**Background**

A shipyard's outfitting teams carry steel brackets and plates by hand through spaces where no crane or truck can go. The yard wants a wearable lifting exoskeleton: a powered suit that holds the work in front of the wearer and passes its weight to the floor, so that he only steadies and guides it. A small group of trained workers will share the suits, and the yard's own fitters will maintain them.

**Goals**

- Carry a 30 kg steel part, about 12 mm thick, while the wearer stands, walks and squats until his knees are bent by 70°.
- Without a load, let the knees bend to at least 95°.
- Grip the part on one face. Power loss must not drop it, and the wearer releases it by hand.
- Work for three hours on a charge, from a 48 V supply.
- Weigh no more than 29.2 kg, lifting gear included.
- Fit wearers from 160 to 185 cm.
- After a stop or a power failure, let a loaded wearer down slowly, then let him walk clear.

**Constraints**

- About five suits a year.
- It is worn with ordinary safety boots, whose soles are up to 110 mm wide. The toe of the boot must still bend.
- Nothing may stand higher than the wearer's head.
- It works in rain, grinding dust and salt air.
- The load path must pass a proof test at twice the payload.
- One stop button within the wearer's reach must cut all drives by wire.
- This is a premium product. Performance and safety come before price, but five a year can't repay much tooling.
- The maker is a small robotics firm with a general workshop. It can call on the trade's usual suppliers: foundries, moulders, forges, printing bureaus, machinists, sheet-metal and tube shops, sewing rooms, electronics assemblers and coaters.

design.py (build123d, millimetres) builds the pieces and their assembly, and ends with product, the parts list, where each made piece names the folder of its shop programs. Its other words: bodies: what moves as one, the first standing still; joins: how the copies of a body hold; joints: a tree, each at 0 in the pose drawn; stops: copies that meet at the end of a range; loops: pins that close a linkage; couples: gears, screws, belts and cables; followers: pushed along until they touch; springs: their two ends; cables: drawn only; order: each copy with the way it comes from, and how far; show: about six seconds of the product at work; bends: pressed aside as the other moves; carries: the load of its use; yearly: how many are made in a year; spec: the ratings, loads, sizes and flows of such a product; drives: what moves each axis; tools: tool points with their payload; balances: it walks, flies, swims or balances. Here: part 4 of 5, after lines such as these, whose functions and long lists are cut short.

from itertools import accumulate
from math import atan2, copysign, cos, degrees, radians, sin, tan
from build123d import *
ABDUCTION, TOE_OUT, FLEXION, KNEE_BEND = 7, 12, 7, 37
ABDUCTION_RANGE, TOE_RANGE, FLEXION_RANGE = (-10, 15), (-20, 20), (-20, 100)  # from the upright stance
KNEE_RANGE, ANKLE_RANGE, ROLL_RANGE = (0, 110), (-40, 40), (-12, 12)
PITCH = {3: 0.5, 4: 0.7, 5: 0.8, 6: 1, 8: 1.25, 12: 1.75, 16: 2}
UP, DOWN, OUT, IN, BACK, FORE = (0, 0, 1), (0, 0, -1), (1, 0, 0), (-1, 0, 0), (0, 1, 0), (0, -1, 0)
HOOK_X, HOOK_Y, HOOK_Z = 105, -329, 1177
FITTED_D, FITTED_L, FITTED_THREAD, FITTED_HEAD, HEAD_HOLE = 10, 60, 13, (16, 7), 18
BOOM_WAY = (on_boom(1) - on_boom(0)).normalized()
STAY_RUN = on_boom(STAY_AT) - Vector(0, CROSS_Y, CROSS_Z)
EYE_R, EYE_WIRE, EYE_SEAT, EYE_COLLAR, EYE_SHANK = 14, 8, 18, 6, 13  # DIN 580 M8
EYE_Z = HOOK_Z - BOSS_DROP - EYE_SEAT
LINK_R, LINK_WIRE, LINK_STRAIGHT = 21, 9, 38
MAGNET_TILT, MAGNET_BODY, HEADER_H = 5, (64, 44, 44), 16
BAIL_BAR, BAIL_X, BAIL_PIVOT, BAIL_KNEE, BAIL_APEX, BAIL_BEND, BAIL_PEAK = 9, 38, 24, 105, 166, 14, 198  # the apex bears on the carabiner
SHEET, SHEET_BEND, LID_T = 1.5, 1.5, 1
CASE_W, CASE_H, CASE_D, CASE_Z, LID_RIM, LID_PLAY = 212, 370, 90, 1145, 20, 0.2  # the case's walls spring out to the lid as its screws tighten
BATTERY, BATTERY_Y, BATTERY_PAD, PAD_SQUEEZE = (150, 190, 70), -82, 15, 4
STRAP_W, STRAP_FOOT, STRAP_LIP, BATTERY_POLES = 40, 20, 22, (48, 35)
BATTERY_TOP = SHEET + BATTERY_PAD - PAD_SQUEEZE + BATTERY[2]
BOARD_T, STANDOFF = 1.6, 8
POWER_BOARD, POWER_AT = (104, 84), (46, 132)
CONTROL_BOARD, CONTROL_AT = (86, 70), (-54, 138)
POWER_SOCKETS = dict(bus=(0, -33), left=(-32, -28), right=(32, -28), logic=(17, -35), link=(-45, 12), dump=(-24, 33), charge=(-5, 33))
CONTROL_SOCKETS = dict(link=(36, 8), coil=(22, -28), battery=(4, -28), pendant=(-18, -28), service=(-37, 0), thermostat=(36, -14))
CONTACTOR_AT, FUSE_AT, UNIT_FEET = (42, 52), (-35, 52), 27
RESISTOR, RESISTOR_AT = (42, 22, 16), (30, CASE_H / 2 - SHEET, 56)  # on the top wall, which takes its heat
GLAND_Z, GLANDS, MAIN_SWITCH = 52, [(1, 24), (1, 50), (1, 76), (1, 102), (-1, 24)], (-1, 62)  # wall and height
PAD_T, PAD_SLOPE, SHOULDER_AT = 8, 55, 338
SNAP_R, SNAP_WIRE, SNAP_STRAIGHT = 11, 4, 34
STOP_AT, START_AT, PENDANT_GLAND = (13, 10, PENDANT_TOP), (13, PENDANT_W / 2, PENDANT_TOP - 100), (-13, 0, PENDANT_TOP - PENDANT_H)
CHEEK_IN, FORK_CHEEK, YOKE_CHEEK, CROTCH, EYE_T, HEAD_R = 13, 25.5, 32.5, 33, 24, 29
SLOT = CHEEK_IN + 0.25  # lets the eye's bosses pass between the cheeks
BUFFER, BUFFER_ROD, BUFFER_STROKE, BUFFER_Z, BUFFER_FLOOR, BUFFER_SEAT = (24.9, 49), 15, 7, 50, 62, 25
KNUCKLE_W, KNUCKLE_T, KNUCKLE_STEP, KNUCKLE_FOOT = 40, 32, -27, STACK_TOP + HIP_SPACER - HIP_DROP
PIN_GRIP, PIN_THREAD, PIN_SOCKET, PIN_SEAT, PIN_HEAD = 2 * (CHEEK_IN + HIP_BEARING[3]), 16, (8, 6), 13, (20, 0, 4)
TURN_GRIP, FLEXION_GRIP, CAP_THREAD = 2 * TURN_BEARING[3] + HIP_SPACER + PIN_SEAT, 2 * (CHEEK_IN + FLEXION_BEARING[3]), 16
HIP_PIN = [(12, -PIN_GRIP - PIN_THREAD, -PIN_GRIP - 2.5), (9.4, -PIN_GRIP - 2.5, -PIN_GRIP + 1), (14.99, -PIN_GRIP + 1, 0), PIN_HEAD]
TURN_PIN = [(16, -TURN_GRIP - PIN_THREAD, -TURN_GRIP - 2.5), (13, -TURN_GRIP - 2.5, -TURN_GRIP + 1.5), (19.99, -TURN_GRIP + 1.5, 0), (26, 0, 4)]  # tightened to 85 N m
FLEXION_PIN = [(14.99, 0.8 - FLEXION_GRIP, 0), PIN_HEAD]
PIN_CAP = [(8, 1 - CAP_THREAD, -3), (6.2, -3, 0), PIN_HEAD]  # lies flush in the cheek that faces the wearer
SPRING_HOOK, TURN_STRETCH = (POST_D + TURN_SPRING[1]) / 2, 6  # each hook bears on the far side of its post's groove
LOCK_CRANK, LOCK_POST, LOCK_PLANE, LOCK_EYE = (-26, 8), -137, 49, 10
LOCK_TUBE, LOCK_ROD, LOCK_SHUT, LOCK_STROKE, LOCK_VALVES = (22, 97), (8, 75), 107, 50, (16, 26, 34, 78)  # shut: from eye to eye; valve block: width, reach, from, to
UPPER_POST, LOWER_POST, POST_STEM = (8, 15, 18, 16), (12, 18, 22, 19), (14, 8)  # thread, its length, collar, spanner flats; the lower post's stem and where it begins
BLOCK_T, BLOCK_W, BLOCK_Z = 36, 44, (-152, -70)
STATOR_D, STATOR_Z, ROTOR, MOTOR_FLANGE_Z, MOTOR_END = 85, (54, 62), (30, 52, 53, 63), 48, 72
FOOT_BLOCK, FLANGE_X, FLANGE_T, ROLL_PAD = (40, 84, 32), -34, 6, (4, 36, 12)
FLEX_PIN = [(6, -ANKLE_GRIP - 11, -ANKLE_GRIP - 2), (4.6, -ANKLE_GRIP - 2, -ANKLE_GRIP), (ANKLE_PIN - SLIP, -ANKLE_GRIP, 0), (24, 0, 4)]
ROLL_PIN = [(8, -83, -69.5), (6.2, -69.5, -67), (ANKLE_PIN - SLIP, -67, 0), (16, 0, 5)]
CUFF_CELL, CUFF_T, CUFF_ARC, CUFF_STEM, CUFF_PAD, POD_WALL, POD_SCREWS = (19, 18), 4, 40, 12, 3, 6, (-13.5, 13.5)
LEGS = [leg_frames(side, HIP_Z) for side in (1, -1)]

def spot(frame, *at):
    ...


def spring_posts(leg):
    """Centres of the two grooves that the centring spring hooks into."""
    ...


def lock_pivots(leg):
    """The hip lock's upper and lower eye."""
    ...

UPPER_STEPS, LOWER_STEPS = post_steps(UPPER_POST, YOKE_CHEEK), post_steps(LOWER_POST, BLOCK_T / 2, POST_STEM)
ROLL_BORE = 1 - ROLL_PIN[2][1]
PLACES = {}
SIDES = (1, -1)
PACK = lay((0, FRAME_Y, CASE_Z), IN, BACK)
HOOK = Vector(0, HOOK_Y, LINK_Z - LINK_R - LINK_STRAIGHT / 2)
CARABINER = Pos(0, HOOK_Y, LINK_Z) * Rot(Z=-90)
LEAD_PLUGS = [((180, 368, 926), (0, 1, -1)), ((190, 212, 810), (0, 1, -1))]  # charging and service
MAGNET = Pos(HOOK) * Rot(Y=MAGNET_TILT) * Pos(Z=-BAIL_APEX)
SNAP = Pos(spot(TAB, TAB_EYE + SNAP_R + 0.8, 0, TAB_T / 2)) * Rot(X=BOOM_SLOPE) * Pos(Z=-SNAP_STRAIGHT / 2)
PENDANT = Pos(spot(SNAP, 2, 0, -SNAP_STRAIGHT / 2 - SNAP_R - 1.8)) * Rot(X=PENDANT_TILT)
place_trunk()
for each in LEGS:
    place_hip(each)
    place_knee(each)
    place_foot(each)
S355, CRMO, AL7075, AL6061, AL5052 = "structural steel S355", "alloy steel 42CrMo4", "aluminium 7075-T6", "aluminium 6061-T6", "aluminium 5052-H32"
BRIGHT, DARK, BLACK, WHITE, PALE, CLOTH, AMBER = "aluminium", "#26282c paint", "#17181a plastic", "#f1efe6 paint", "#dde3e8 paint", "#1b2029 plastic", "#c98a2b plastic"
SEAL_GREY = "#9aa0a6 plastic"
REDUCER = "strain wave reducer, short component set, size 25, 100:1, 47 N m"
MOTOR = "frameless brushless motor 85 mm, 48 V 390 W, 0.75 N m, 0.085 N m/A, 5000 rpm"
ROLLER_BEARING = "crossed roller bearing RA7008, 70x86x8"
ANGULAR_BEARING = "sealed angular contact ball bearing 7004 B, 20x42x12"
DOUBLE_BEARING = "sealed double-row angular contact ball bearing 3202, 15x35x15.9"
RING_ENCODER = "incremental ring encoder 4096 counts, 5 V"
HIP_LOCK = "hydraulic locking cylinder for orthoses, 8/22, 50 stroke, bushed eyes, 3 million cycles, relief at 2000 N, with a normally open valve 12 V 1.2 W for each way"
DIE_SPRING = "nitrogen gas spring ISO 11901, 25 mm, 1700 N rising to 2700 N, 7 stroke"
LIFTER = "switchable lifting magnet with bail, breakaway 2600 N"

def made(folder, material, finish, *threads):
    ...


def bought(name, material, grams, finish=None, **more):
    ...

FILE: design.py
def thread(d, start, end, pitch=None, male=True):
    return {"male": male, "d": d, "pitch": pitch or PITCH[d], "from": start, "to": end}


def end_thread(steps):
    d, start, end = steps[0]
    return thread(d, (0, 0, start), (0, 0, end))


def tapped_hole(d, start, way, depth):
    return thread(d, start, tuple(Vector(start) + Vector(way) * depth), male=False)

ROLL_THREAD = tapped_hole(8, (0, -FOOT_BLOCK[1] / 2, 0), BACK, FOOT_BLOCK[1] - ROLL_BORE)
WIDE_WASHER = bought("washer DIN 9021 M5", "stainless steel 304", 1.4)
DRY_BUSH = bought("dry flanged bush, lined bronze, 10x12x9", "phosphor bronze", 3.7)
PIECES = {
    "Cross tube": made("cross_tube", S355, "black paint"),
    "Upright": made("upright", S355, "black paint"),
    "Bolt sleeve": made("bolt_sleeve", S355, "black paint"),
    "Pelvis sleeve": made("pelvis_sleeve", S355, "black paint"),
    "Stay": made("stay", S355, "black paint"),
    "Tie tube": made("tie_tube", S355, "black paint"),
    "Boom socket": made("boom_socket", S355, "black paint"),
    "Cross tube plug": bought("ribbed plug for 30 mm tube", "TPE", 3, BLACK),
    "Socket plug": bought("ribbed plug for 32 mm tube", "TPE", 3, BLACK),
    "Upright plug": bought("ribbed plug for 40 x 25 tube", "TPE", 5, BLACK),
    "Boom loop": made("boom_loop", S355, "#d9c832 paint"),
    "Hanger boss": made("hanger_boss", S355, "black paint"),
    "Eye bolt": bought("eye bolt DIN 580 M8, 140 kg", "stainless steel 304", 50, threads=[thread(8, (0, 0, EYE_SEAT), (0, 0, EYE_SEAT + EYE_SHANK))]),
    "Shoulder sleeve": made("shoulder_sleeve", "foam", "#202226 plastic"),
    "Sleeve tie": bought("cable tie 4.8 x 160", "PA6", 1, BLACK, flexible=True),
    "Lock bolt": {"bought": "ISO7380 M8x45"},
    "Frame nut": {"bought": "ISO7040 M8"},
    "Back plate": made("back_plate", "phenolic laminate", "#1c1c1e plastic"),
    "Left hip member": made("left_hip_member", AL7075, DARK),
    "Right hip member": made("right_hip_member", AL7075, DARK),
    "Frame bolt": {"bought": "ISO7380 M8x60"},
    "Frame washer": {"bought": "ISO7089 M8"},
    "Pelvis bolt": bought("fitted shoulder screw ISO 7379 10x60, M8", "alloy steel 42CrMo4", 51, "blackened steel", threads=[thread(8, (0, 0, -FITTED_L), (0, 0, -FITTED_L - FITTED_THREAD))]),
    "Case": made("case", AL5052, "black paint"),
    "Corner seal": bought("bead of seam sealant", "silicone", 1, "black rubber"),
    "Case lid": made("case_lid", AL5052, "black paint"),
    "Lid gasket": made("lid_gasket", "foam", CLOTH),
    "Clinch nut": {"bought": "CLINCH M4"},
    "Lid screw": {"bought": "ISO7380 M4x8"},
    "Stud": {"bought": "STUD M4x10"},
    "Stud nut": {"bought": "ISO10511 M4"},
    "Standoff": {"bought": "STANDOFF M3x8"},
    "Pack board screw": {"bought": "ISO7380 M3x6"},
    "Power board": made("power_board", "FR4", "green plastic"),
    "Control board": made("control_board", "FR4", "green plastic"),
    "Battery pad": made("battery_pad", "foam", CLOTH),
    "Battery": bought("lithium-ion battery 48 V 13 Ah, with protection, cell management and thermistor", "ABS", 3400, "#2a4f9e plastic"),
    "Battery strap": made("battery_strap", AL5052, "aluminium"),
    "Contactor": bought("DC contactor 48 V 50 A, coil 12 V 2 W", "PBT-GF30", 130, BLACK),
    "Fuse": bought("bolt-down fuse 30 A 58 V in its holder", "PBT-GF30", 35, BLACK),
    "Brake resistor": bought("aluminium-housed brake resistor 6.8 ohm 50 W, for pulses of 500 J, with thermostat 90 C", "aluminium 6063-T6", 40),
    "Main switch": bought("main toggle switch 48 V 30 A", "PBT-GF30", 45, BLACK, threads=[thread(12, (0, 0, 0), (0, 0, 10), 1)]),
    "Panel nut": {"bought": "ISO4035 M12x1"},
    "Gland": {"bought": "GLAND M12", "finish": BLACK},
    "Gland nut": {"bought": "ISO4035 M12x1.5"},
    "Harness nut": {"bought": "ISO7040 M5"},
    "Harness washer": WIDE_WASHER,
    "Harness screw": {"bought": "ISO7380 M5x20"},
    "Outer torso band": made("outer_torso_band", "fabric", CLOTH),
    "Inner torso band": made("inner_torso_band", "fabric", CLOTH),
    "Back pad": made("back_pad", "foam", CLOTH),
    "Chest belt": made("chest_belt", "fabric", "#39425c plastic"),
    "Rib strap": made("rib_strap", "fabric", CLOTH),
    "Chest buckle": bought("cam buckle for 50 mm webbing", "zinc", 55, "chrome"),
    "Waist belt": made("waist_belt", "fabric", CLOTH),
    "Waist strap": made("waist_strap", "fabric", CLOTH),
    "Waist buckle": bought("quick-release buckle for 50 mm webbing", "acetal (POM)", 22, BLACK),
    "Waist strap tail": made("waist_strap_tail", "fabric", CLOTH),
    "Belt keeper": made("belt_keeper", "fabric", CLOTH),
    "Band binding": made("band_binding", "fabric", CLOTH),
    "Left shoulder pad": made("left_shoulder_pad", "foam", CLOTH),
    "Right shoulder pad": made("right_shoulder_pad", "foam", CLOTH),
    "Shoulder strap": made("shoulder_strap", "fabric", CLOTH),
    "Strap adjuster": bought("ladder lock for 38 mm webbing", "acetal (POM)", 7, BLACK),
    "Shoulder strap tail": made("shoulder_strap_tail", "fabric", CLOTH),
    "Pendant tab": made("pendant_tab", "acetal (POM)", BLACK),
    "Snap hook": bought("snap hook 4 x 60", "stainless steel 304", 11),
    "Snap hook gate": bought("snap hook 4 x 60", "stainless steel 304", 3),
    "Lead plug": bought("round keyed service plug, four poles, 30 V 1 A", "PA6", 10, "#c8283c plastic"),
    "Charge plug": bought("flat keyed charging plug, two poles, 60 V 15 A", "PA6", 8, "#c8283c plastic"),
    "Pendant base": made("pendant_base", "PA12", BLACK),
    "Pendant lid": made("pendant_lid", "PA12", "#f0dc3c paint"),
    "Pendant screw": {"bought": "TAPPING 2.9x13"},
    "Stop button": bought("latching stop button 12 mm, two break contacts 12 V 1 A", "PC", 12, "#c8281e plastic", threads=[thread(12, (0, 0, 0), (0, 0, -10), 1)]),
    "Start button": bought("push button 12 mm, 12 V 1 A", "PC", 8, BLACK, threads=[thread(12, (0, 0, 0), (0, 0, -10), 1)]),
    "Carabiner": bought("oval screw-gate carabiner, 22 kN", "stainless steel 304", 90, "chrome"),
    "Carabiner gate": bought("oval screw-gate carabiner, 22 kN", "stainless steel 304", 30, "chrome"),
    "Magnet bail": bought(LIFTER, "stainless steel 304", 190),
    "Magnet body": bought(LIFTER, "mild steel S235", 800, "zinc steel"),
    "Magnet header": bought(LIFTER, "aluminium 6061-T6", 90, "#ecd82a paint"),
    "Magnet knob": bought(LIFTER, "PA6-GF30", 25, BLACK),
    "Steel plate": bought("ship plate 12 mm, the work", "mild steel S235", 24000, "#8f9aa0 paint", prop=True),
    "Hip fork": made("hip_fork", AL7075, DARK),
    "Fork screw": {"bought": "ISO10642 M6x25"},
    "Hip knuckle": made("hip_knuckle", AL7075, BRIGHT, tapped_hole(16, (0, 0, KNUCKLE_FOOT + PIN_SEAT), UP, PIN_THREAD + 1)),
    "Hip yoke": made("hip_yoke", AL7075, BRIGHT, *[tapped_hole(8, (s * YOKE_CHEEK, *LOCK_CRANK), (-s, 0, 0), YOKE_CHEEK - SLOT) for s in SIDES]),
    "Thigh slide": made("thigh_slide", AL7075, BRIGHT, tapped_hole(LOWER_POST[0], (BLOCK_T / 2, 0, LOCK_POST), IN, BLOCK_T)),
    "Hip bearing outer": {"bought": "BEARING 6002"},
    "Hip bearing inner": {"bought": "BEARING 6002"},
    "Turn bearing outer": bought(ANGULAR_BEARING, "bearing steel 100Cr6", 40),
    "Turn bearing inner": bought(ANGULAR_BEARING, "bearing steel 100Cr6", 22),
    "Flexion bearing outer": bought(DOUBLE_BEARING, "bearing steel 100Cr6", 46),
    "Flexion bearing inner": bought(DOUBLE_BEARING, "bearing steel 100Cr6", 20),
    "Hip circlip": bought("circlip DIN 472 32x1.2", "spring steel", 2.2, "blackened steel", flexible=True),
    "Turn circlip": bought("circlip DIN 472 42x1.75", "spring steel", 5.4, "blackened steel", flexible=True),
    "Flexion circlip": bought("circlip DIN 472 35x1.5", "spring steel", 3.5, "blackened steel", flexible=True),
    "Hip pin": made("hip_pin", CRMO, "zinc steel", end_thread(HIP_PIN)),
    "Hip nut": {"bought": "ISO7040 M12"},
    "Turn pin": made("turn_pin", CRMO, "zinc steel", end_thread(TURN_PIN)),
    "Flexion pin": made("flexion_pin", CRMO, "zinc steel", tapped_hole(8, (0, 0, FLEXION_PIN[0][1]), UP, CAP_THREAD)),
    "Pin cap": made("pin_cap", CRMO, "zinc steel", end_thread(PIN_CAP)),
    "Hip spacer": made("hip_spacer", "stainless steel 303", "stainless steel"),
    "Horn pad": made("roll_pad", "rubber NBR", "black rubber"),
    "Hip stop pin": bought("hardened dowel pin ISO 8734 8x60", "bearing steel 100Cr6", 24),
    "Hip stop sleeve": made("hip_stop_sleeve", "TPU", AMBER),
    "Turn stop pin": bought("hardened dowel pin ISO 8734 8x24", "bearing steel 100Cr6", 9.5),
    "Short spring post": bought("grooved spring post M5 x 16", "steel C45", 5, "zinc steel", threads=[thread(5, (0, 0, 0), (0, 0, -8))]),
    "Long spring post": bought("grooved spring post M5 x 28", "steel C45", 7, "zinc steel", threads=[thread(5, (0, 0, 0), (0, 0, -8))]),
    "Abduction spring": bought(DIE_SPRING, "steel C45", 95, "blackened steel", threads=[tapped_hole(6, (0, 0, 0), UP, 6)]),
    "Abduction spring rod": bought(DIE_SPRING, "steel C45", 35, "chrome"),
    "Abduction spring screw": {"bought": "ISO7380 M6x12"},
    "Strike pad": bought("hardened thrust disc 16x3", "bearing steel 100Cr6", 4.7),
    "Centring spring": made("centring_spring", "spring steel", "spring steel"),
    "Hip magnet": bought("encoder magnet in a hexagon plug", "stainless steel 304", 2),
    "Absolute encoder": bought("absolute magnetic encoder 14 bit, 5 V", "PBT-GF30", 10, BLACK),
    "Hip encoder screw": {"bought": "ISO4762 M3x8"},
    "Upper lock post": made("upper_lock_post", CRMO, "zinc steel", end_thread(UPPER_STEPS)),
    "Lower lock post": made("lower_lock_post", CRMO, "zinc steel", end_thread(LOWER_STEPS)),
    "Post clip": {"bought": "DIN6799 6"},
    "Hip lock": bought(HIP_LOCK, "aluminium 6061-T6", 190, "black paint"),
    "Hip lock rod": bought(HIP_LOCK, "steel C45", 45, "chrome"),
    "Thigh link": made("thigh_link", AL7075, BRIGHT),
    "Bearing cap": made("bearing_cap", AL7075, BRIGHT),
    "Lip seal": bought("lip seal NBR 75x83x4", "rubber NBR", 6, "black rubber"),
    "Circular spline": bought(REDUCER, "alloy steel 42CrMo4", 115),
    "Motor plate": made("motor_plate", AL7075, BRIGHT),
    "Motor cup": made("motor_cup", AL7075, BRIGHT),
    "Lead grommet": bought("cable grommet bush for an 8 mm hole", "PA6", 0.2, BLACK),
    "Stator": bought(MOTOR, "copper", 240, "copper"),
    "Left knee cover": made("left_knee_cover", "PA12", WHITE),
    "Right knee cover": made("right_knee_cover", "PA12", WHITE),
    "Knee gasket": made("knee_gasket", "foam", SEAL_GREY),
    "Loom grommet": made("loom_grommet", "rubber EPDM", "black rubber"),
    "Sensor grommet": made("sensor_grommet", "rubber EPDM", "black rubber"),
    "Foot grommet": made("foot_grommet", "rubber EPDM", "black rubber"),
    "Vent plug": bought("porous PTFE vent plug for a 2.5 hole, 3 long", "PTFE", 0.1, BLACK),
    "Cable clip": bought("adhesive cable clip for 7 mm", "PA6", 2, BLACK),
    "Rotor shaft": made("rotor_shaft", CRMO, "steel"),
    "Rotor": bought(MOTOR, "mild steel S235", 90, "blackened steel"),
    "Wave generator": bought(REDUCER, "alloy steel 42CrMo4", 85),
    "Key": bought("parallel key DIN 6885 4x4x8", "steel C45", 1),
    "Encoder disc": bought(RING_ENCODER, "stainless steel 430", 6),
    "Output flange": made("output_flange", AL7075, BRIGHT),
    "Flexspline": bought(REDUCER, "alloy steel 42CrMo4", 40),
    "Encoder rod": made("encoder_rod", "stainless steel 303", "stainless steel"),
    "Shank link": made("shank_link", AL7075, BRIGHT),
    "Strain gauge": bought("potted strain gauge sensor, 1000 ohm half bridge", "PA6", 1, AMBER),
    "Shank cover": made("shank_cover", "PA12", WHITE),
    "Shank gasket": made("shank_gasket", "foam", SEAL_GREY),
    "Shank guide": made("shank_guide", AL7075, BRIGHT),
    "Thigh clamp screw": {"bought": "ISO4762 M6x30"},
    "Roller bearing outer": bought(ROLLER_BEARING, "bearing steel 100Cr6", 55),
    "Roller bearing inner": bought(ROLLER_BEARING, "bearing steel 100Cr6", 45),
    "Cap screw": {"bought": "ISO10642 M3x10"},
    "Knee stop pin": bought("hardened dowel pin ISO 8734 8x30", "bearing steel 100Cr6", 12),
    "Knee stop block": made("knee_stop_block", AL7075, BRIGHT),
    "Knee buffer": made("knee_buffer", "TPU", AMBER),
    "Spline screw": {"bought": "ISO4762 M3x12"},
    "Flexspline screw": {"bought": "ISO4762 M5x12"},
    "Output screw": {"bought": "ISO4762 M5x16"},
    "Output dowel": {"bought": "ISO2338 6x20"},
    "O-ring": {"bought": "ORING 86x1.5"},
    "Motor screw": {"bought": "ISO4762 M3x12"},
    "Motor bearing outer": {"bought": "BEARING 6802"},
    "Motor bearing inner": {"bought": "BEARING 6802"},
    "Shaft circlip": bought("circlip DIN 471 14x1", "spring steel", 0.6, "blackened steel", flexible=True),
    "Motor encoder": bought(RING_ENCODER, "PBT-GF30", 8, BLACK),
    "Knee magnet": {"bought": "MAGNET 4x4"},
    "Encoder screw": {"bought": "ISO4762 M3x12"},
    "Driver board": made("driver_board", "FR4", "green plastic"),
    "Damper resistor": bought("thick-film power resistor TO-247, 1 ohm 100 W", "PBT-GF30", 5, BLACK),
    "Damper screw": {"bought": "ISO7380 M3x10"},
    "Board screw": {"bought": "ISO7380 M3x8"},
    "Cover screw": {"bought": "ISO4762 M3x12"},
    "Amplifier board": made("amplifier_board", "FR4", "green plastic"),
    "Guide screw": {"bought": "ISO4762 M5x12"},
    "Shank clamp screw": {"bought": "ISO4762 M6x35"},
    "Thigh frame": made("thigh_frame", AL6061, PALE),
    "Thigh bracket": made("thigh_bracket", AL6061, DARK),
    "Brace screw": {"bought": "ISO10642 M5x45"},
    "Thigh front strap": made("thigh_front_strap", "fabric", CLOTH),
    "Thigh strap": made("thigh_strap", "fabric", CLOTH),
    "Calf frame": made("calf_frame", AL6061, PALE),
    "Calf bracket": made("calf_bracket", AL6061, DARK),
    "Calf front strap": made("calf_front_strap", "fabric", CLOTH),
    "Calf strap": made("calf_strap", "fabric", CLOTH),
    "Hinge cap": made("hinge_cap", "PA12", BLACK),
    "Hinge washer": made("hinge_washer", "PA12", BLACK),
    "Pivot washer": WIDE_WASHER,
    "Pivot screw": {"bought": "TAPPING 4.2x16"},
    "Knee pad": made("knee_pad", "foam", CLOTH),
    "Thigh pod": made("thigh_pod", "PA12", BLACK),
    "Cuff sensor": bought("tension and compression load cell 500 N, 1000 ohm bridge", "aluminium 6061-T6", 14, threads=[tapped_hole(5, (0, 0, 0), UP, 7), tapped_hole(5, (0, 0, CUFF_CELL[1]), DOWN, 7)]),
    "Cuff plunger": made("cuff_plunger", "stainless steel 303", "stainless steel"),
    "Cuff shoe": made("cuff_shoe", AL6061, DARK),
    "Cuff pad": made("cuff_pad", "foam", CLOTH),
    "Cuff screw": {"bought": "ISO10642 M5x20"},
    "Cell screw": {"bought": "ISO7380 M5x12"},
    "Pod screw": {"bought": "TAPPING 2.9x13"},
    "Shin box": made("shin_box", "PA12", WHITE),
    "Tilt sensor": bought("tilt sensor module, 5 V", "ABS", 5, BLACK),
    "Calf strap tail": made("calf_strap_tail", "fabric", CLOTH),
    "Shank slide": made("shank_slide", AL7075, BRIGHT),
    "Bush": DRY_BUSH,
    "Ankle knuckle": made("ankle_knuckle", AL7075, BRIGHT),
    "Ankle pin": made("ankle_pin", CRMO, "zinc steel", end_thread(FLEX_PIN)),
    "Ankle pin dowel": {"bought": "ISO2338 3x8"},
    "Ankle washer": {"bought": "ISO7089 M6"},
    "Ankle stop pin": bought("hardened dowel pin ISO 8734 6x30", "bearing steel 100Cr6", 6.6),
    "Ankle stop sleeve": made("ankle_stop_sleeve", "TPU", AMBER),
    "Ankle nut": {"bought": "ISO7040 M6"},
    "Left foot block": made("left_foot_block", AL7075, BRIGHT, ROLL_THREAD),
    "Right foot block": made("right_foot_block", AL7075, BRIGHT, ROLL_THREAD),
    "Roll pin": made("roll_pin", CRMO, "zinc steel", end_thread(ROLL_PIN)),
    "Roll pad": made("roll_pad", "rubber NBR", "black rubber"),
    "Flange nut": {"bought": "ISO7040 M5"},
    "Left foot plate": made("left_foot_plate", CRMO, "zinc steel"),
    "Right foot plate": made("right_foot_plate", CRMO, "zinc steel"),
    "Block screw": {"bought": "ISO7380 M5x12"},
    "Flange screw": {"bought": "ISO7380 M5x16"},
    "Midsole": made("midsole", "rubber NBR", "black rubber"),
    "Tread": made("tread", "rubber NBR", "black rubber"),
    "Foot sensor": bought("flat button load cell 3 kN with overload stop, 1000 ohm bridge", "stainless steel 304", 15),
    "Sole switch": bought("sealed ribbon switch 14 x 150, make contact at 50 N, 24 V", "PVC", 9, BLACK),
    "Boot": bought("safety boot, the wearer's", "leather", 650, "#1e2024 plastic", prop=True),
    "Instep strap": made("instep_strap", "fabric", CLOTH),
    "Strap loop": bought("bolt-on strap loop for 38 mm webbing", "stainless steel 304", 17, "chrome"),
    "Ankle strap": made("ankle_strap", "fabric", CLOTH),
    "Strap washer": WIDE_WASHER,
    "Strap screw": {"bought": "ISO7380 M5x14"},
    "Strap nut": {"bought": "ISO7040 M5"},
}


# ================================================================ joins, joints and order of assembly
def named(name, leg=None, *picks):
    """The names of a piece's copies; of one leg's copies, if a leg is given; picks count from 1."""
    names = [f"{name}-{k + 1}" for k in range(len(PLACES[name]))]
    if leg and not name.startswith(("Left", "Right")):
        names = names[:len(names) // 2] if leg["side"] > 0 else names[len(names) // 2:]
    return [names[k - 1] for k in picks] if picks else names


def frame_of(copy):
    name, _, number = copy.rpartition("-")
    return PLACES[name][int(number) - 1][1]


def way_of(copy, way=UP):
    """A direction of a copy's own, as it lies in the product."""
    return direction(frame_of(copy), way)


def along_copy(copy, z):
    """The place and axis of a slide along a copy's own z."""
    return {"at": list(spot(frame_of(copy), 0, 0, z)), "axis": way_of(copy)}


def put(names, way=UP, travel=40):
    """One step: these copies come from a direction of the first one's own."""
    return {"put": names, "from": way_of(names[0], way), "travel": travel}


def one_by_one(names, way=UP, travel=40):
    return [put([name], way, travel) for name in names]


def built_aside(name, steps, way, travel):
    return [{"group": name, "steps": steps}, {"put": [f"@{name}"], "from": list(way), "travel": travel}]


def laid_on(names, how="wound"):
    return [{"put": [name], "in_place": how} for name in names]


BODIES = {"trunk": []}
for piece_name, spots in PLACES.items():
    for copy, (link, _) in zip(named(piece_name), spots):
        BODIES.setdefault(link, []).append(copy)

TRUNK_JOINS = [
    # TIG welds of the back frame and the hanger
    *[[copy, "Cross tube-1", "weld"] for copy in named("Upright") + named("Stay")],
    *[[f"Stay-{k}", other, "weld"] for k in (1, 2) for other in ("Tie tube-1", f"Boom socket-{k}")],
    *[[copy, *named("Upright", leg), "weld"] for leg in LEGS for copy in named("Bolt sleeve", leg) + named("Pelvis sleeve", leg)],
    ["Hanger boss-1", "Boom loop-1", "weld"],
    *[[f"{plug}-{k}", host, "press"] for k in (1, 2) for plug, host in (("Cross tube plug", "Cross tube-1"), ("Socket plug", f"Boom socket-{k}"), ("Upright plug", f"Upright-{k}"))],
    *[[copy, "Boom loop-1", how] for name, how in (("Shoulder sleeve", "glue"), ("Sleeve tie", "tie")) for copy in named(name)],
    *[[copy, "Case-1", "press"] for name in ("Clinch nut", "Stud", "Standoff") for copy in named(name)],
    *[[copy, "Case-1", "glue"] for copy in named("Corner seal")], ["Lid gasket-1", "Case lid-1", "glue"],
    ["Battery pad-1", "Case-1", "glue"], ["Back pad-1", "Outer torso band-1", "glue"],
    # each belt is sewn to its band at the rear only, and a buckle's running end pulls through to be set
    ["Chest belt-1", "Outer torso band-1", "sew"], ["Chest belt-2", "Inner torso band-1", "sew"], ["Rib strap-1", "Outer torso band-1", "sew"],
    *[[f"Waist strap-{k}", other, "sew"] for k in (1, 2) for other in (f"Waist belt-{k}", "Waist buckle-1")],
    ["Waist strap tail-1", "Waist strap-1", "sew"],
    *[[f"{strip_name}-{k}", f"{strap}-{k}", "sew"] for k in (1, 2) for strip_name, strap in (("Belt keeper", "Waist strap"), ("Band binding", "Chest belt"))],
    ["Left shoulder pad-1", "Shoulder strap-1", "glue"], ["Right shoulder pad-1", "Shoulder strap-2", "glue"],
    # the pads peel off hook-and-loop tape on the sleeves, so that the boom can be changed
    ["Left shoulder pad-1", "Shoulder sleeve-1", "glue"], ["Right shoulder pad-1", "Shoulder sleeve-2", "glue"],
    ["Shoulder strap-1", "Outer torso band-1", "sew"], ["Shoulder strap-2", "Inner torso band-1", "sew"], ["Pendant tab-1", "Shoulder strap-1", "sew"],
    *[[f"{name}-{k}", f"Shoulder strap-{k}", "sew"] for k in (1, 2) for name in ("Strap adjuster", "Shoulder strap tail")],
    ["Snap hook-1", "Pendant tab-1", "linked"], ["Snap hook-1", "Pendant base-1", "linked"],
]


def leg_joins(leg):
    hand = leg["name"].capitalize()
    table = [
        ("press", "Hip bearing outer", (), "Hip fork", 1), ("press", "Flexion bearing outer", (), "Hip yoke", 1), ("press", "Turn bearing outer", (), "Hip yoke", 1),
        ("glue", "Horn pad", (), f"{hand} hip member", 1), ("glue", "Strike pad", (), "Hip knuckle", 1),
        ("press", "Hip stop pin", (), "Hip yoke", 1), ("glue", "Turn stop pin", (), "Hip yoke", 1), ("press", "Hip stop sleeve", (1, 2), "Hip stop pin", 1),
        ("press", "Hip stop sleeve", (3,), "Turn stop pin", 1), ("press", "Hip stop sleeve", (4,), "Turn stop pin", 2),
        ("glue", "Hip magnet", (), "Flexion pin", 1), ("glue", "Cable clip", (), "Thigh link", 1),
        ("press", "Lip seal", (), "Bearing cap", 1), ("press", "Output dowel", (), "Output flange", 1),
        ("glue", "Knee stop pin", (), "Thigh link", 1), ("press", "Ankle stop pin", (), "Ankle knuckle", 1),
        ("glue", "Knee stop block", (), "Knee stop pin", 1), ("glue", "Knee stop block", (), "Knee stop pin", 2), ("glue", "Knee buffer", (), "Shank link", 1),
        ("glue", "Knee gasket", (), "Thigh link", 1), ("glue", "Shank gasket", (), "Shank link", 1), ("press", "Vent plug", (), "Thigh link", 1),
        ("press", "Ankle pin dowel", (), "Ankle knuckle", 1), ("press", "Ankle stop sleeve", (), "Ankle stop pin", 1),
        ("press", "Motor bearing inner", (), "Rotor shaft", 1), ("press", "Motor bearing outer", (1,), "Motor plate", 1), ("press", "Motor bearing outer", (2,), "Motor cup", 1),
        ("press", "Lead grommet", (), "Motor cup", 1), ("glue", "Stator", (), "Motor cup", 1), ("glue", "Rotor", (), "Rotor shaft", 1), ("glue", "Encoder disc", (), "Rotor shaft", 1),
        ("press", "Encoder rod", (), "Output flange", 1), ("glue", "Knee magnet", (), "Encoder rod", 1), ("glue", "Strain gauge", (), "Shank link", 1),
        ("glue", "Hinge cap", (), "Thigh frame", 1), ("glue", "Knee pad", (), "Calf frame", 1),
        ("glue", "Shin box", (), "Calf frame", 1), ("glue", "Tilt sensor", (), "Shin box", 1),
        # the brace's straps peel off hook-and-loop pads, and only the pads are glued to the frames; the tail is the calf strap's free end
        *[("glue", f"{part} front strap", (), f"{part} frame", 1) for part in ("Thigh", "Calf")],
        ("glue", "Thigh strap", (), "Cuff shoe", 1), ("glue", "Cuff pad", (), "Cuff shoe", 1), ("glue", "Calf strap", (), "Calf frame", 1),
        ("glue", "Calf strap tail", (), "Calf frame", 1),
        ("press", "Bush", (1, 2), "Shank slide", 1), ("press", "Bush", (3, 4), "Ankle knuckle", 1), ("glue", "Roll pad", (), f"{hand} foot block", 1),
        ("glue", "Midsole", (), f"{hand} foot plate", 1), ("glue", "Tread", (), "Midsole", 1), ("glue", "Foot sensor", (), f"{hand} foot plate", 1), ("rests", "Boot", (), f"{hand} foot plate", 1),
    ]
    return [[copy, *named(host, leg, k), how] for how, name, picks, host, k in table for copy in named(name, leg, *picks)]


def leg_axes(leg):
    """name, fixed link, moving link, frame, axis in that frame, range from the upright stance, angle as drawn, the two ends' stops"""
    s, one = leg["side"], lambda name, k=1: named(name, leg, k)[0]
    foot = one(f"{leg['name'].capitalize()} foot block")
    stop = lambda link, *sleeves: [[one(link), one(*sleeve)] for sleeve in sleeves]
    return [
        ("hip abduction", None, "knuckle", "fork", (0, -s, 0), ABDUCTION_RANGE, ABDUCTION, stop("Hip knuckle", ("Hip fork", 1), ("Horn pad", 1))),
        ("hip rotation", "knuckle", "yoke", "yoke", (0, 0, s), TOE_RANGE, TOE_OUT, stop("Hip knuckle", ("Hip stop sleeve", 4), ("Hip stop sleeve", 3))),
        ("hip flexion", "yoke", "thigh", "yoke", IN, FLEXION_RANGE, FLEXION, stop("Thigh slide", *[("Hip stop sleeve", 1)] * 2)),
        ("knee", "thigh", "shank", "upper", (0, 0, s), KNEE_RANGE, KNEE_BEND, stop("Knee stop block", ("Shank link", 1), ("Knee buffer", 2))),
        ("ankle flexion", "shank", "ankle", "strut", IN, ANKLE_RANGE, leg["ankle_bend"], stop("Shank slide", *[("Ankle stop sleeve", 1)] * 2)),
        ("ankle roll", "ankle", "foot", "foot", (0, s, 0), ROLL_RANGE, leg["roll"], [[one("Ankle knuckle"), foot]] * 2),
    ]


def direction(frame, way):
    return list(spot(frame, *way) - frame.position)


JOINTS, STOPS, LOOPS, COUPLES, SPRINGS, DRIVES, BENDS, FOLLOWERS = ([] for _ in range(8))
for each in LEGS:
    of, one = lambda link: f"{each['name']} {link}" if link else "trunk", lambda name, k=1: named(name, each, k)[0]
    # the wearer's leg swings the hip and the ankle; the locks keep the standing trunk upright, and the pads centre the roll
    held = {"hip abduction": {"holds_by": "hand", "posed": True}, "hip flexion": {"holds_by": [one("Hip lock"), one("Hip lock rod")]},
            "ankle roll": {"holds_by": [one("Roll pad", 2), one("Ankle knuckle")]}, "ankle flexion": {"holds_by": "hand", "posed": True}}
    for joint, fixed, moving, frame, axis, limits, drawn, pairs in leg_axes(each):
        ends = [round(limit - drawn, 2) for limit in limits]
        JOINTS.append({"name": of(joint), "type": "hinge", "on": of(fixed), "moves": of(moving), "at": list(each[frame].position), "axis": direction(each[frame], axis), "range": ends,
                       **({} if joint == "knee" else {"after": {of("knee"): 60 if joint == "hip flexion" else 35}}), **held.get(joint, {})})
        STOPS += [{"joint": of(joint), "at": end, "between": pair} for end, pair in zip(ends, pairs)]
    top, low = lock_pivots(each)
    across, shut = direction(each["yoke"], OUT), round(LOCK_SHUT - (low - top).length, 2)
    JOINTS += [
        {"name": of("knee motor"), "type": "hinge", "on": of("thigh"), "moves": of("rotor"), "at": list(spot(each["upper"], 0, 0, STATOR_Z[0])), "axis": across},
        {"name": of("hip lock swing"), "type": "hinge", "on": of("yoke"), "moves": of("lock tube"), "at": list(top), "axis": across},
        {"name": of("hip lock stroke"), "type": "slide", "on": of("lock tube"), "moves": of("lock rod"), **along_copy(one("Hip lock"), LOCK_TUBE[1] - 10), "range": [shut, shut + LOCK_STROKE]},
        {"name": of("abduction spring stroke"), "type": "slide", "on": "trunk", "moves": of("abduction rod"), **along_copy(one("Abduction spring"), BUFFER[1] - 5), "range": [-BUFFER_STROKE, 0]},
    ]
    LOOPS.append({"between": [of("lock rod"), of("thigh")], "at": list(low), "axis": across})
    FOLLOWERS.append({"joint": of("abduction spring stroke"), "between": [one("Abduction spring rod"), one("Strike pad")], "toward": 1})
    COUPLES.append({"follows": of("knee motor"), "drive": of("knee"), "ratio": -100, "between": [one("Wave generator"), one("Flexspline")], "unit": True})
    DRIVES.append({"joint": of("knee"), "by": [one("Stator"), one("Rotor")], "rated": 47, "peak": 110, "speed": 300, "brake": False})
    BENDS += [[pad, one("Ankle knuckle")] for pad in named("Roll pad", each)] + [[one("Knee buffer"), one("Knee stop block")]]
    a, b = spring_posts(each)
    hook = (b - a).normalized() * SPRING_HOOK
    SPRINGS.append({"copy": one("Centring spring"), "from": [of("knuckle"), list(a - hook)], "to": [of("yoke"), list(b + hook)]})

JOINTS += [
    {"name": "carabiner swing", "type": "hinge", "on": "trunk", "moves": "carabiner", "at": [0, HOOK_Y, EYE_Z], "axis": BACK, "slack": True},
    {"name": "bail swing", "type": "hinge", "on": "carabiner", "moves": "bail", "at": list(HOOK), "axis": BACK, "slack": True},
    {"name": "magnet tilt", "type": "hinge", "on": "bail", "moves": "magnet", "at": list(spot(MAGNET, 0, 0, BAIL_PIVOT)), "axis": direction(MAGNET, OUT), "slack": True},
    {"name": "magnet switch", "type": "hinge", "on": "magnet", "moves": "knob", "at": list(spot(MAGNET, 0, 0, MAGNET_BODY[2] + HEADER_H)), "axis": direction(MAGNET, UP), "range": [0, 180],
     "holds_by": ["Magnet knob-1", "Magnet header-1"]},
    # the magnet holds the plate until it is switched off; the plate is then taken away
    {"name": "work release", "type": "slide", "on": "magnet", "moves": "work", "at": list(MAGNET.position), "axis": FORE, "range": [0, 1200], "loose": True},
]


def hip_order(leg):
    """The hip from the fork down to the thigh slide."""
    own = lambda name, *picks: named(name, leg, *picks)
    tag, outward = leg["name"], direction(leg["yoke"], (leg["side"], 0, 0))
    bearings = lambda kind: [*[put(own(f"{kind} bearing outer", k) + own(f"{kind} bearing inner", k), UP, 45) for k in (1, 2)], *one_by_one(own(f"{kind} circlip"), UP, 10)]
    yoke = [
        put(own("Hip yoke")), put(own("Short spring post")), put(own("Upper lock post")), *bearings("Turn"), put(own("Hip spacer")), put(own("Turn stop pin")), put(own("Hip stop sleeve", 3, 4)),
        put(own("Hip knuckle")), put(own("Turn pin"), UP, 110), put(own("Strike pad")), put(own("Long spring post")), {"put": own("Centring spring"), "from": outward, "travel": 30},
        *[{"put": [copy], "from": direction(leg["yoke"], DOWN), "travel": 60} for copy in own("Hip stop sleeve", 1, 2)], put(own("Hip stop pin"), UP, 70),
        put(own("Thigh slide"), DOWN, 60), *bearings("Flexion"), put(own("Flexion pin"), UP, 70), put(own("Pin cap")),
        put(own("Hip magnet")), put(own("Absolute encoder", 1)), put(own("Hip encoder screw")), put(own("Lower lock post")),
        {"put": own("Hip lock") + own("Hip lock rod"), "from": outward, "travel": 25}, *one_by_one(own("Post clip"), IN, 15),
    ]
    return [put(own("Hip fork")), put(own("Abduction spring") + own("Abduction spring rod"), UP, 90), put(own("Abduction spring screw")),
            *built_aside(f"{tag} yoke", yoke, direction(leg["fork"], DOWN), 100), *bearings("Hip"), put(own("Hip pin"), UP, 65), put(own("Hip nut"))]


def limb_order(leg):
    """Knee drive, shank and foot."""
    own = lambda name, *picks: named(name, leg, *picks)
    tag, s, hand = leg["name"], leg["side"], leg["name"].capitalize()
    outward, inward = direction(leg["upper"], UP), direction(leg["upper"], DOWN)
    motor_bearing = lambda k, way: put(own("Motor bearing outer", k) + own("Motor bearing inner", k), way)
    output = [put(own("Output flange")), put(own("Encoder rod")), put(own("Knee magnet")), put(own("Output dowel"), DOWN), put(own("Roller bearing inner") + own("Roller bearing outer"), DOWN)]
    motor = [
        put(own("Rotor shaft")), put(own("Rotor")), motor_bearing(1, DOWN), motor_bearing(2, UP), put(own("Key"), OUT, 10),
        put(own("Motor plate"), DOWN), put(own("Wave generator"), DOWN), put(own("Shaft circlip"), DOWN),
        *built_aside(f"{tag} stator", [put(own("Motor cup")), put(own("Lead grommet")), put(own("Stator"), DOWN)], outward, 40), put(own("Encoder disc")),
    ]
    foot = [
        put(own(f"{hand} foot block")), *one_by_one(own("Roll pad"), BACK, 40), put(own(f"{hand} foot plate"), DOWN), put(own("Block screw")), put(own("Flange screw")), put(own("Flange nut")),
        put(own("Foot sensor")), put(own("Sole switch")), *one_by_one(own("Midsole") + own("Tread"), (0, 0, -s)), *one_by_one(own("Strap screw"), UP, 20), put(own("Strap loop"), UP, 12), *laid_on(own("Instep strap") + own("Ankle strap")),
        *one_by_one(own("Strap washer"), UP, 8), *one_by_one(own("Strap nut"), UP, 10),
    ]
    ankle = [
        {"group": f"{tag} tongue", "steps": [put(own("Shank slide")), *one_by_one(own("Bush", 1, 2), DOWN)]},
        put(own("Ankle knuckle")), *one_by_one(own("Bush", 3, 4), DOWN), {"put": own("Ankle stop sleeve"), "from": direction(leg["ankle"], UP), "travel": 50}, put(own("Ankle stop pin")),
        {"put": [f"@{tag} tongue"], "from": direction(leg["ankle"], UP), "travel": 60}, put(own("Ankle pin dowel")), put(own("Ankle pin"), UP, 50), put(own("Ankle washer")), put(own("Ankle nut")),
        *built_aside(f"{tag} foot", foot, direction(leg["foot"], DOWN), 200), put(own("Roll pin"), UP, 85),
    ]
    return [
        put(own("Thigh link")), *built_aside(f"{tag} output", output, inward, 70),
        *built_aside(f"{tag} cap", [put(own("Bearing cap")), put(own("Lip seal"), DOWN)], inward, 30), put(own("Cap screw")),
        put(own("Knee stop pin"), DOWN), put(own("Knee stop block"), DOWN), *one_by_one(own("Vent plug"), DOWN, 10),
        put(own("Flexspline"), UP, 60), put(own("Flexspline screw")), put(own("Circular spline")), put(own("Spline screw")), put(own("O-ring")),
        *built_aside(f"{tag} motor", motor, outward, 50), put(own("Motor screw")),
        put(own("Motor encoder")), put(own("Absolute encoder", 2)), put(own("Encoder screw")),
        put(own("Damper resistor")), put(own("Damper screw")), put(own("Driver board")), put(own("Board screw", 1, 2, 3, 4)),
        put(own("Knee gasket"), UP, 50), put(own("Loom grommet") + own("Sensor grommet", 1), BACK), put(own(f"{hand} knee cover"), UP, 50), put(own("Cover screw", 1, 2, 3, 4)), put(own("Cable clip")),
        *built_aside(f"{tag} shank link", [put(own("Shank link")), {"put": own("Knee buffer"), "from": outward, "travel": 30}, {"put": own("Strain gauge"), "from": outward, "travel": 30}], inward, 40),
        put(own("Output screw")), put(own("Amplifier board")), put(own("Board screw", 5, 6, 7, 8)),
        put(own("Shank gasket")), put(own("Sensor grommet", 2, 3) + own("Foot grommet"), BACK), put(own("Shank cover")), put(own("Cover screw", 5, 6, 7, 8)),
        put(own("Shank guide"), DOWN), put(own("Guide screw")), *built_aside(f"{tag} ankle", ankle, inward, 60), put(own("Shank clamp screw")),
    ]


def brace_order(leg):
    own, tag = lambda name: named(name, leg), leg["name"]
    pod = lambda case, sensor, *more: built_aside(f"{tag} {case.lower()}", [put(own(case)), put(own(sensor)), *more], way_of(own(case)[0]), 30)
    from_above = lambda name: {"put": own(name), "from": direction(leg["upper"], BACK), "travel": 60}
    brace = [
        put(own("Calf frame")), from_above("Thigh frame"), from_above("Hinge washer"), *one_by_one(own("Hinge cap") + own("Pivot washer") + own("Pivot screw") + own("Knee pad")),
        *pod("Thigh pod", "Cuff sensor", put(own("Cell screw"))), put(own("Pod screw")), put(own("Cuff plunger"), DOWN),
        *laid_on(own("Thigh strap")), *one_by_one(own("Cuff shoe") + own("Cuff screw") + own("Cuff pad"), UP, 25),
        *pod("Shin box", "Tilt sensor"), put(own("Thigh bracket")), put(own("Calf bracket")),
    ]
    return [
        *built_aside(f"{tag} brace", brace, direction(leg["upper"], DOWN), 30), *one_by_one(own("Brace screw"), UP, 50),
        *laid_on(own("Thigh front strap") + own("Calf strap") + own("Calf front strap")), put(own("Calf strap tail"), UP, 10),
    ]


def hooked_in(names, hook, radius, straight, gate, angle):
    """An eye goes in past the opened gate, and swings round to the hook's upper end, or by a negative angle to its lower."""
    end = copysign(straight / 2, angle)
    return {"put": names, "turn": {"at": list(spot(hook, 0, 0, end)), "axis": direction(hook, BACK), "angle": angle},
            "path": [direction(hook, (0, 0, -end)), direction(hook, (3 * radius, 0, 0))], "aside": {gate: direction(hook, (-radius - 3, 0, 0))}}

def whole_order():
    every = named
    frame = [put(every("Cross tube")), *[put([copy], (s, 0, 0), 110) for copy, s in zip(every("Upright"), SIDES)], put(every("Bolt sleeve") + every("Pelvis sleeve"), UP, 45),
             put(every("Stay", None, 1)), put(every("Tie tube"), DOWN), put(every("Stay", None, 2)),
             {"put": every("Boom socket"), "from": list(STAY_RUN.normalized()), "travel": 60}, *one_by_one(every("Cross tube plug")), put(every("Socket plug")), put(every("Upright plug"))]
    boom = [put(every("Boom loop")), put(every("Hanger boss"), DOWN), put(every("Shoulder sleeve"), DOWN, 220), *laid_on(every("Sleeve tie"), "tied")]
    case = [
        put(every("Case")), *one_by_one(every("Clinch nut"), UP, 15), put(every("Stud")[:-2], DOWN), put(every("Stud")[-2:], DOWN), put(every("Standoff"), DOWN), *laid_on(every("Corner seal"), "poured"),
        put(every("Main switch"), DOWN, 30), put(every("Panel nut", None, 1)), *one_by_one(every("Gland")[:-1]), *one_by_one(every("Gland nut")[:-1], UP, 12),
    ]
    box = [
        put(every("Pendant lid")), put(every("Stop button")), put(every("Start button")), *[{"put": [nut], "path": [way_of(nut, (0, 0, reach)), direction(PENDANT, (-40, 0, 0))]} for nut, reach in zip(every("Panel nut", None, 2, 3), (23, 19))],
        *built_aside("pendant base", [put(every("Pendant base")), put(every("Gland")[-1:]), put(every("Gland nut")[-1:], UP, 12)], direction(PENDANT, IN), 30), put(every("Pendant screw")),
    ]
    snap = (SNAP, SNAP_R, SNAP_STRAIGHT, "Snap hook gate-1")
    pendant = [{"group": "pendant box", "steps": box}, put(every("Snap hook") + every("Snap hook gate")),
               hooked_in(["@pendant box"], *snap, -90), hooked_in(every("Pendant tab"), *snap, 180 - PAD_SLOPE)]
    carabiner = (CARABINER, LINK_R, LINK_STRAIGHT, "Carabiner gate-1")
    hanger = [put(every("Carabiner") + every("Carabiner gate")),
              hooked_in([f"Magnet {part}-1" for part in ("body", "header", "knob", "bail")], *carabiner, -90), hooked_in(every("Eye bolt"), *carabiner, 90)]
    steps = [
        {"group": "back frame", "steps": frame}, {"put": ["@back frame"]}, put(every("Back plate"), DOWN),
        put(every("Frame washer", None, 1, 2, 3, 4)), put(every("Frame bolt"), UP, 65), put(every("Frame washer", None, 5, 6, 7, 8)), put(every("Frame nut", None, 3, 4, 5, 6)),
    ]
    for leg, washers, nuts in zip(LEGS, ((9, 10), (11, 12)), ((7, 8), (9, 10))):
        member = [put(every(f"{leg['name'].capitalize()} hip member")), put(named("Horn pad", leg))]
        side = [*hip_order(leg), *built_aside(f"{leg['name']} member", member, (-leg["side"], 0, 0), 40), put(named("Fork screw", leg)),
                *built_aside(f"{leg['name']} limb", limb_order(leg), direction(leg["thigh"], DOWN), 120), put(named("Thigh clamp screw", leg)), *brace_order(leg)]
        steps += [*built_aside(f"{leg['name']} leg", side, BACK, 25), put(named("Pelvis bolt", leg), UP, 80), put(every("Frame washer", None, *washers)), put(every("Frame nut", None, *nuts))]
    return steps + [
        *built_aside("case", case, BACK, 60), *laid_on(every("Inner torso band") + every("Outer torso band") + every("Waist belt")),
        put(every("Harness washer")), put(every("Harness screw")), put(every("Harness nut"), UP, 100), put(every("Back pad"), UP, 30),
        put(every("Power board"), UP, 100), put(every("Control board"), UP, 100), put(every("Pack board screw"), UP, 100), put(every("Contactor"), UP, 100), put(every("Fuse"), UP, 100),
        *[{"put": names, "path": [(0, 0, -15), (0, 70, 0)]} for names in (every("Brake resistor"), every("Stud nut")[-2:])],
        put(every("Battery pad"), UP, 100), put(every("Battery"), UP, 100), put(every("Battery strap"), DOWN, 100), put(every("Stud nut")[:-2], UP, 100),
        *built_aside("lid", [put(every("Case lid")), put(every("Lid gasket"))], BACK, 40), *one_by_one(every("Lid screw"), UP, 15),
        put(every("Chest buckle")), put(every("Waist buckle")), *laid_on(every("Chest belt") + every("Rib strap") + every("Waist strap") + every("Belt keeper") + every("Band binding")), put(every("Waist strap tail"), UP, 10),
        *built_aside("boom", boom, BOOM_WAY, 100), *one_by_one(every("Lock bolt"), UP, 50), *one_by_one(every("Frame nut", None, 1, 2)),
        *laid_on(every("Left shoulder pad") + every("Right shoulder pad") + every("Shoulder strap")), *one_by_one(every("Strap adjuster") + every("Shoulder strap tail"), UP, 10),
        *built_aside("pendant", pendant, way_of("Pendant tab-1"), 60), *built_aside("hanger", hanger, DOWN, 30), put(every("Charge plug") + every("Lead plug")),
        # the wearer steps into the opened straps and closes them, and picks up the work
        *[put(named("Boot", leg), FORE, 320) for leg in LEGS], put(every("Steel plate"), DOWN),
    ]


def both(**angles):
    return {f"{leg['name']} {joint.replace('_', ' ')}": angle for leg in LEGS for joint, angle in angles.items()}


def stride(swing, stance):
    return {f"{swing} hip flexion": 24, f"{swing} knee": 45, f"{swing} ankle flexion": 6, f"{swing} hip abduction": -3, f"{swing} hip rotation": -6, f"{swing} ankle roll": -3,
            f"{stance} hip flexion": -10, f"{stance} knee": -12, f"{stance} ankle flexion": -2, f"{stance} hip abduction": 0, f"{stance} hip rotation": 0, f"{stance} ankle roll": 0}


STANCE = both(hip_abduction=0, hip_rotation=0, hip_flexion=0, knee=0, ankle_flexion=0, ankle_roll=0)
SHOW = [
    {"move": both(hip_flexion=22, knee=33, ankle_flexion=11), "seconds": 1},
    {"move": {"magnet switch": 180}, "seconds": 0.4}, {"move": {"magnet switch": 0}, "seconds": 0.4},
    {"move": both(hip_flexion=-7, knee=-27, ankle_flexion=-20), "seconds": 1},
    {"move": stride("left", "right"), "seconds": 1}, {"move": stride("right", "left"), "seconds": 1}, {"move": stride("left", "right"), "seconds": 1},
    {"move": STANCE, "seconds": 0.8},
]


# ================================================================ cables
SHEATH, GREY, RED, ORANGE = "black rubber", "#7d848f plastic", "#c8283c plastic", "#f0763c plastic"
WORLD = Location()


def cable(d, finish, *stretches):
    """Each stretch is a body, a frame and points in that frame."""
    way = [(body, spot(frame, *at)) for body, frame, *points in stretches for at in points]
    chords = [(b - a).normalized() for (_, a), (_, b) in zip(way, way[1:])]
    headings = [(a + b).normalized() for a, b in zip(chords[:1] + chords, chords + chords[-1:])]
    return {"d": d, "finish": finish, "through": [[body, [round(v, 2) for v in at], [round(v, 3) for v in heading]] for (body, at), heading in zip(way, headings)]}


def socket(sockets, name, board_at, z):
    return (board_at[0] + sockets[name][0], board_at[1] + sockets[name][1], z)


def plugged(sockets, name, board_at, high, rise=14):
    """From a socket of the backpack's boards straight out."""
    return [socket(sockets, name, board_at, STANDOFF + BOARD_T + z) for z in (high, high + rise)]


def out_of_case(k):
    wall, y = GLANDS[k]
    return [(-wall * (CASE_W / 2 + reach), y, GLAND_Z) for reach in (-14, -4, 12, 26)]


def trunk_cables():
    inside = lambda d, finish, *points: cable(d, finish, ("trunk", PACK, *points))
    power, control = (lambda name, high=8: plugged(POWER_SOCKETS, name, POWER_AT, high)), (lambda name: plugged(CONTROL_SOCKETS, name, CONTROL_AT, 8))
    top, pole_z = BATTERY_Y + BATTERY[1] / 2, BATTERY_TOP - BATTERY[2] + BATTERY_POLES[1]
    plus, minus = ((s * BATTERY_POLES[0], top + 6, pole_z) for s in (-1, 1))
    fuse, contactor = ([(x + s * 10, y, SHEET + high) for s in (-1, 1)] for (x, y), high in ((FUSE_AT, 28), (CONTACTOR_AT, 50)))
    switch = [(CASE_W / 2 - SHEET - 28, MAIN_SWITCH[1] + s * 6, GLAND_Z) for s in (1, -1)]
    bus = [[(x + s * 3.6, y, z) for x, y, z in power("bus", 15)[::-1]] for s in (-1, 1)]
    coil = [(170 + 16 * cos(a) + 0.7 * a, -184 + 14 * cos(a) - 1.9 * a, 990 + 40 * sin(a)) for a in (radians(60 * k - 30) for k in range(17, 1, -1))]
    hank = [(194 + 1.2 * a, 205 + 20 * cos(a) - 22 * sin(a), 895 + 58 * sin(a)) for a in (radians(60 * k + 150) for k in range(11))]
    gland = [(PENDANT_GLAND[0], 0, PENDANT_GLAND[2] + z) for z in (-30, -12, 12)]
    return [
        inside(4, RED, plus, (-48, 34, 46), (-46, 48, 42), fuse[0]),
        inside(4, RED, fuse[1], (-21, 56, 52), (18, 70, 66), (58, 70, 58), switch[0]),
        inside(4, RED, switch[1], (62, 50, 62), (47, 48, 70), (37, 50, 63), contactor[0]),
        inside(4, RED, contactor[1], (55, 60, 72), (50, 84, 72), *bus[0]),
        inside(4, SHEATH, minus, (46, 30, 56), (32, 40, 78), (28, 70, 78), (46, 96, 60), *bus[1]),
        inside(3, RED, switch[1], (70, 66, 47), (66, 90, 42), *power("logic")[::-1]),
        inside(3, SHEATH, (CONTACTOR_AT[0] - 20, 60, 22), (10, 68, 28), (-22, 98, 42), *control("coil")[::-1]),
        inside(3, SHEATH, (-66, top, 26), (-68, 45, 26), (-56, 92, 42), *control("battery")[::-1]),
        inside(3, GREY, *power("link"), (-8.5, 146, 41), *control("link")[::-1]),
        inside(2.5, GREY, *control("thermostat"), (-12, 140, 50), (8, 160, 60), (RESISTOR_AT[0] - 16, RESISTOR_AT[1] - RESISTOR[2], RESISTOR_AT[2] + 6)),
        *[inside(2.5, SHEATH, *[(x + s * 2, y, z) for x, y, z in power("dump")], (RESISTOR_AT[0] + s * 9, 150, 44), (RESISTOR_AT[0] + s * 10, RESISTOR_AT[1] - RESISTOR[2] - 8, RESISTOR_AT[2])) for s in SIDES],
        # pendant, six cores: both stop contacts and the start button; its spare length hangs coiled at the belt, inboard of the thigh's swing
        cable(6, "#3a3f4a plastic", ("trunk", PACK, *control("pendant"), (-74, 92, 52), (-78, 60, 54), *out_of_case(1)),
              ("trunk", WORLD, (164, 92, 1182), (184, 30, 1150), (182, -90, 1144), (181, -170, 1142), (178, -208, 1090), *coil, (206, -186, 1056), (250, -184, 1100), (278, -166, 1140)),
              ("trunk", PENDANT, *gland, (0, 2, -90), (STOP_AT[0], STOP_AT[1], STOP_AT[2] - 24))),
        cable(2, GREY, ("trunk", PENDANT, (STOP_AT[0], STOP_AT[1] - 4, STOP_AT[2] - 24), (14, -4, -60), (14, -8, -104), (13, -3, -113), (START_AT[0], START_AT[1] - 20, START_AT[2]))),
        cable(6, RED, ("trunk", PACK, *power("charge"), (36, 146, 44), (0, 116, 62), (-62, 80, 62), *out_of_case(2)),
              ("trunk", WORLD, (152, 135, 1195), (152, 200, 1095), (165, 270, 1010), (176, 295, 958), (180, 345, 942), LEAD_PLUGS[0][0])),
        cable(6, ORANGE, ("trunk", PACK, *control("service"), (-82, 130, 52), (-78, 110, 56), *out_of_case(3)),
              ("trunk", WORLD, (166, 130, 1215), (176, 150, 1090), (188, 164, 985), *hank, (200, 168, 890), (192, 186, 838), LEAD_PLUGS[1][0])),
    ]
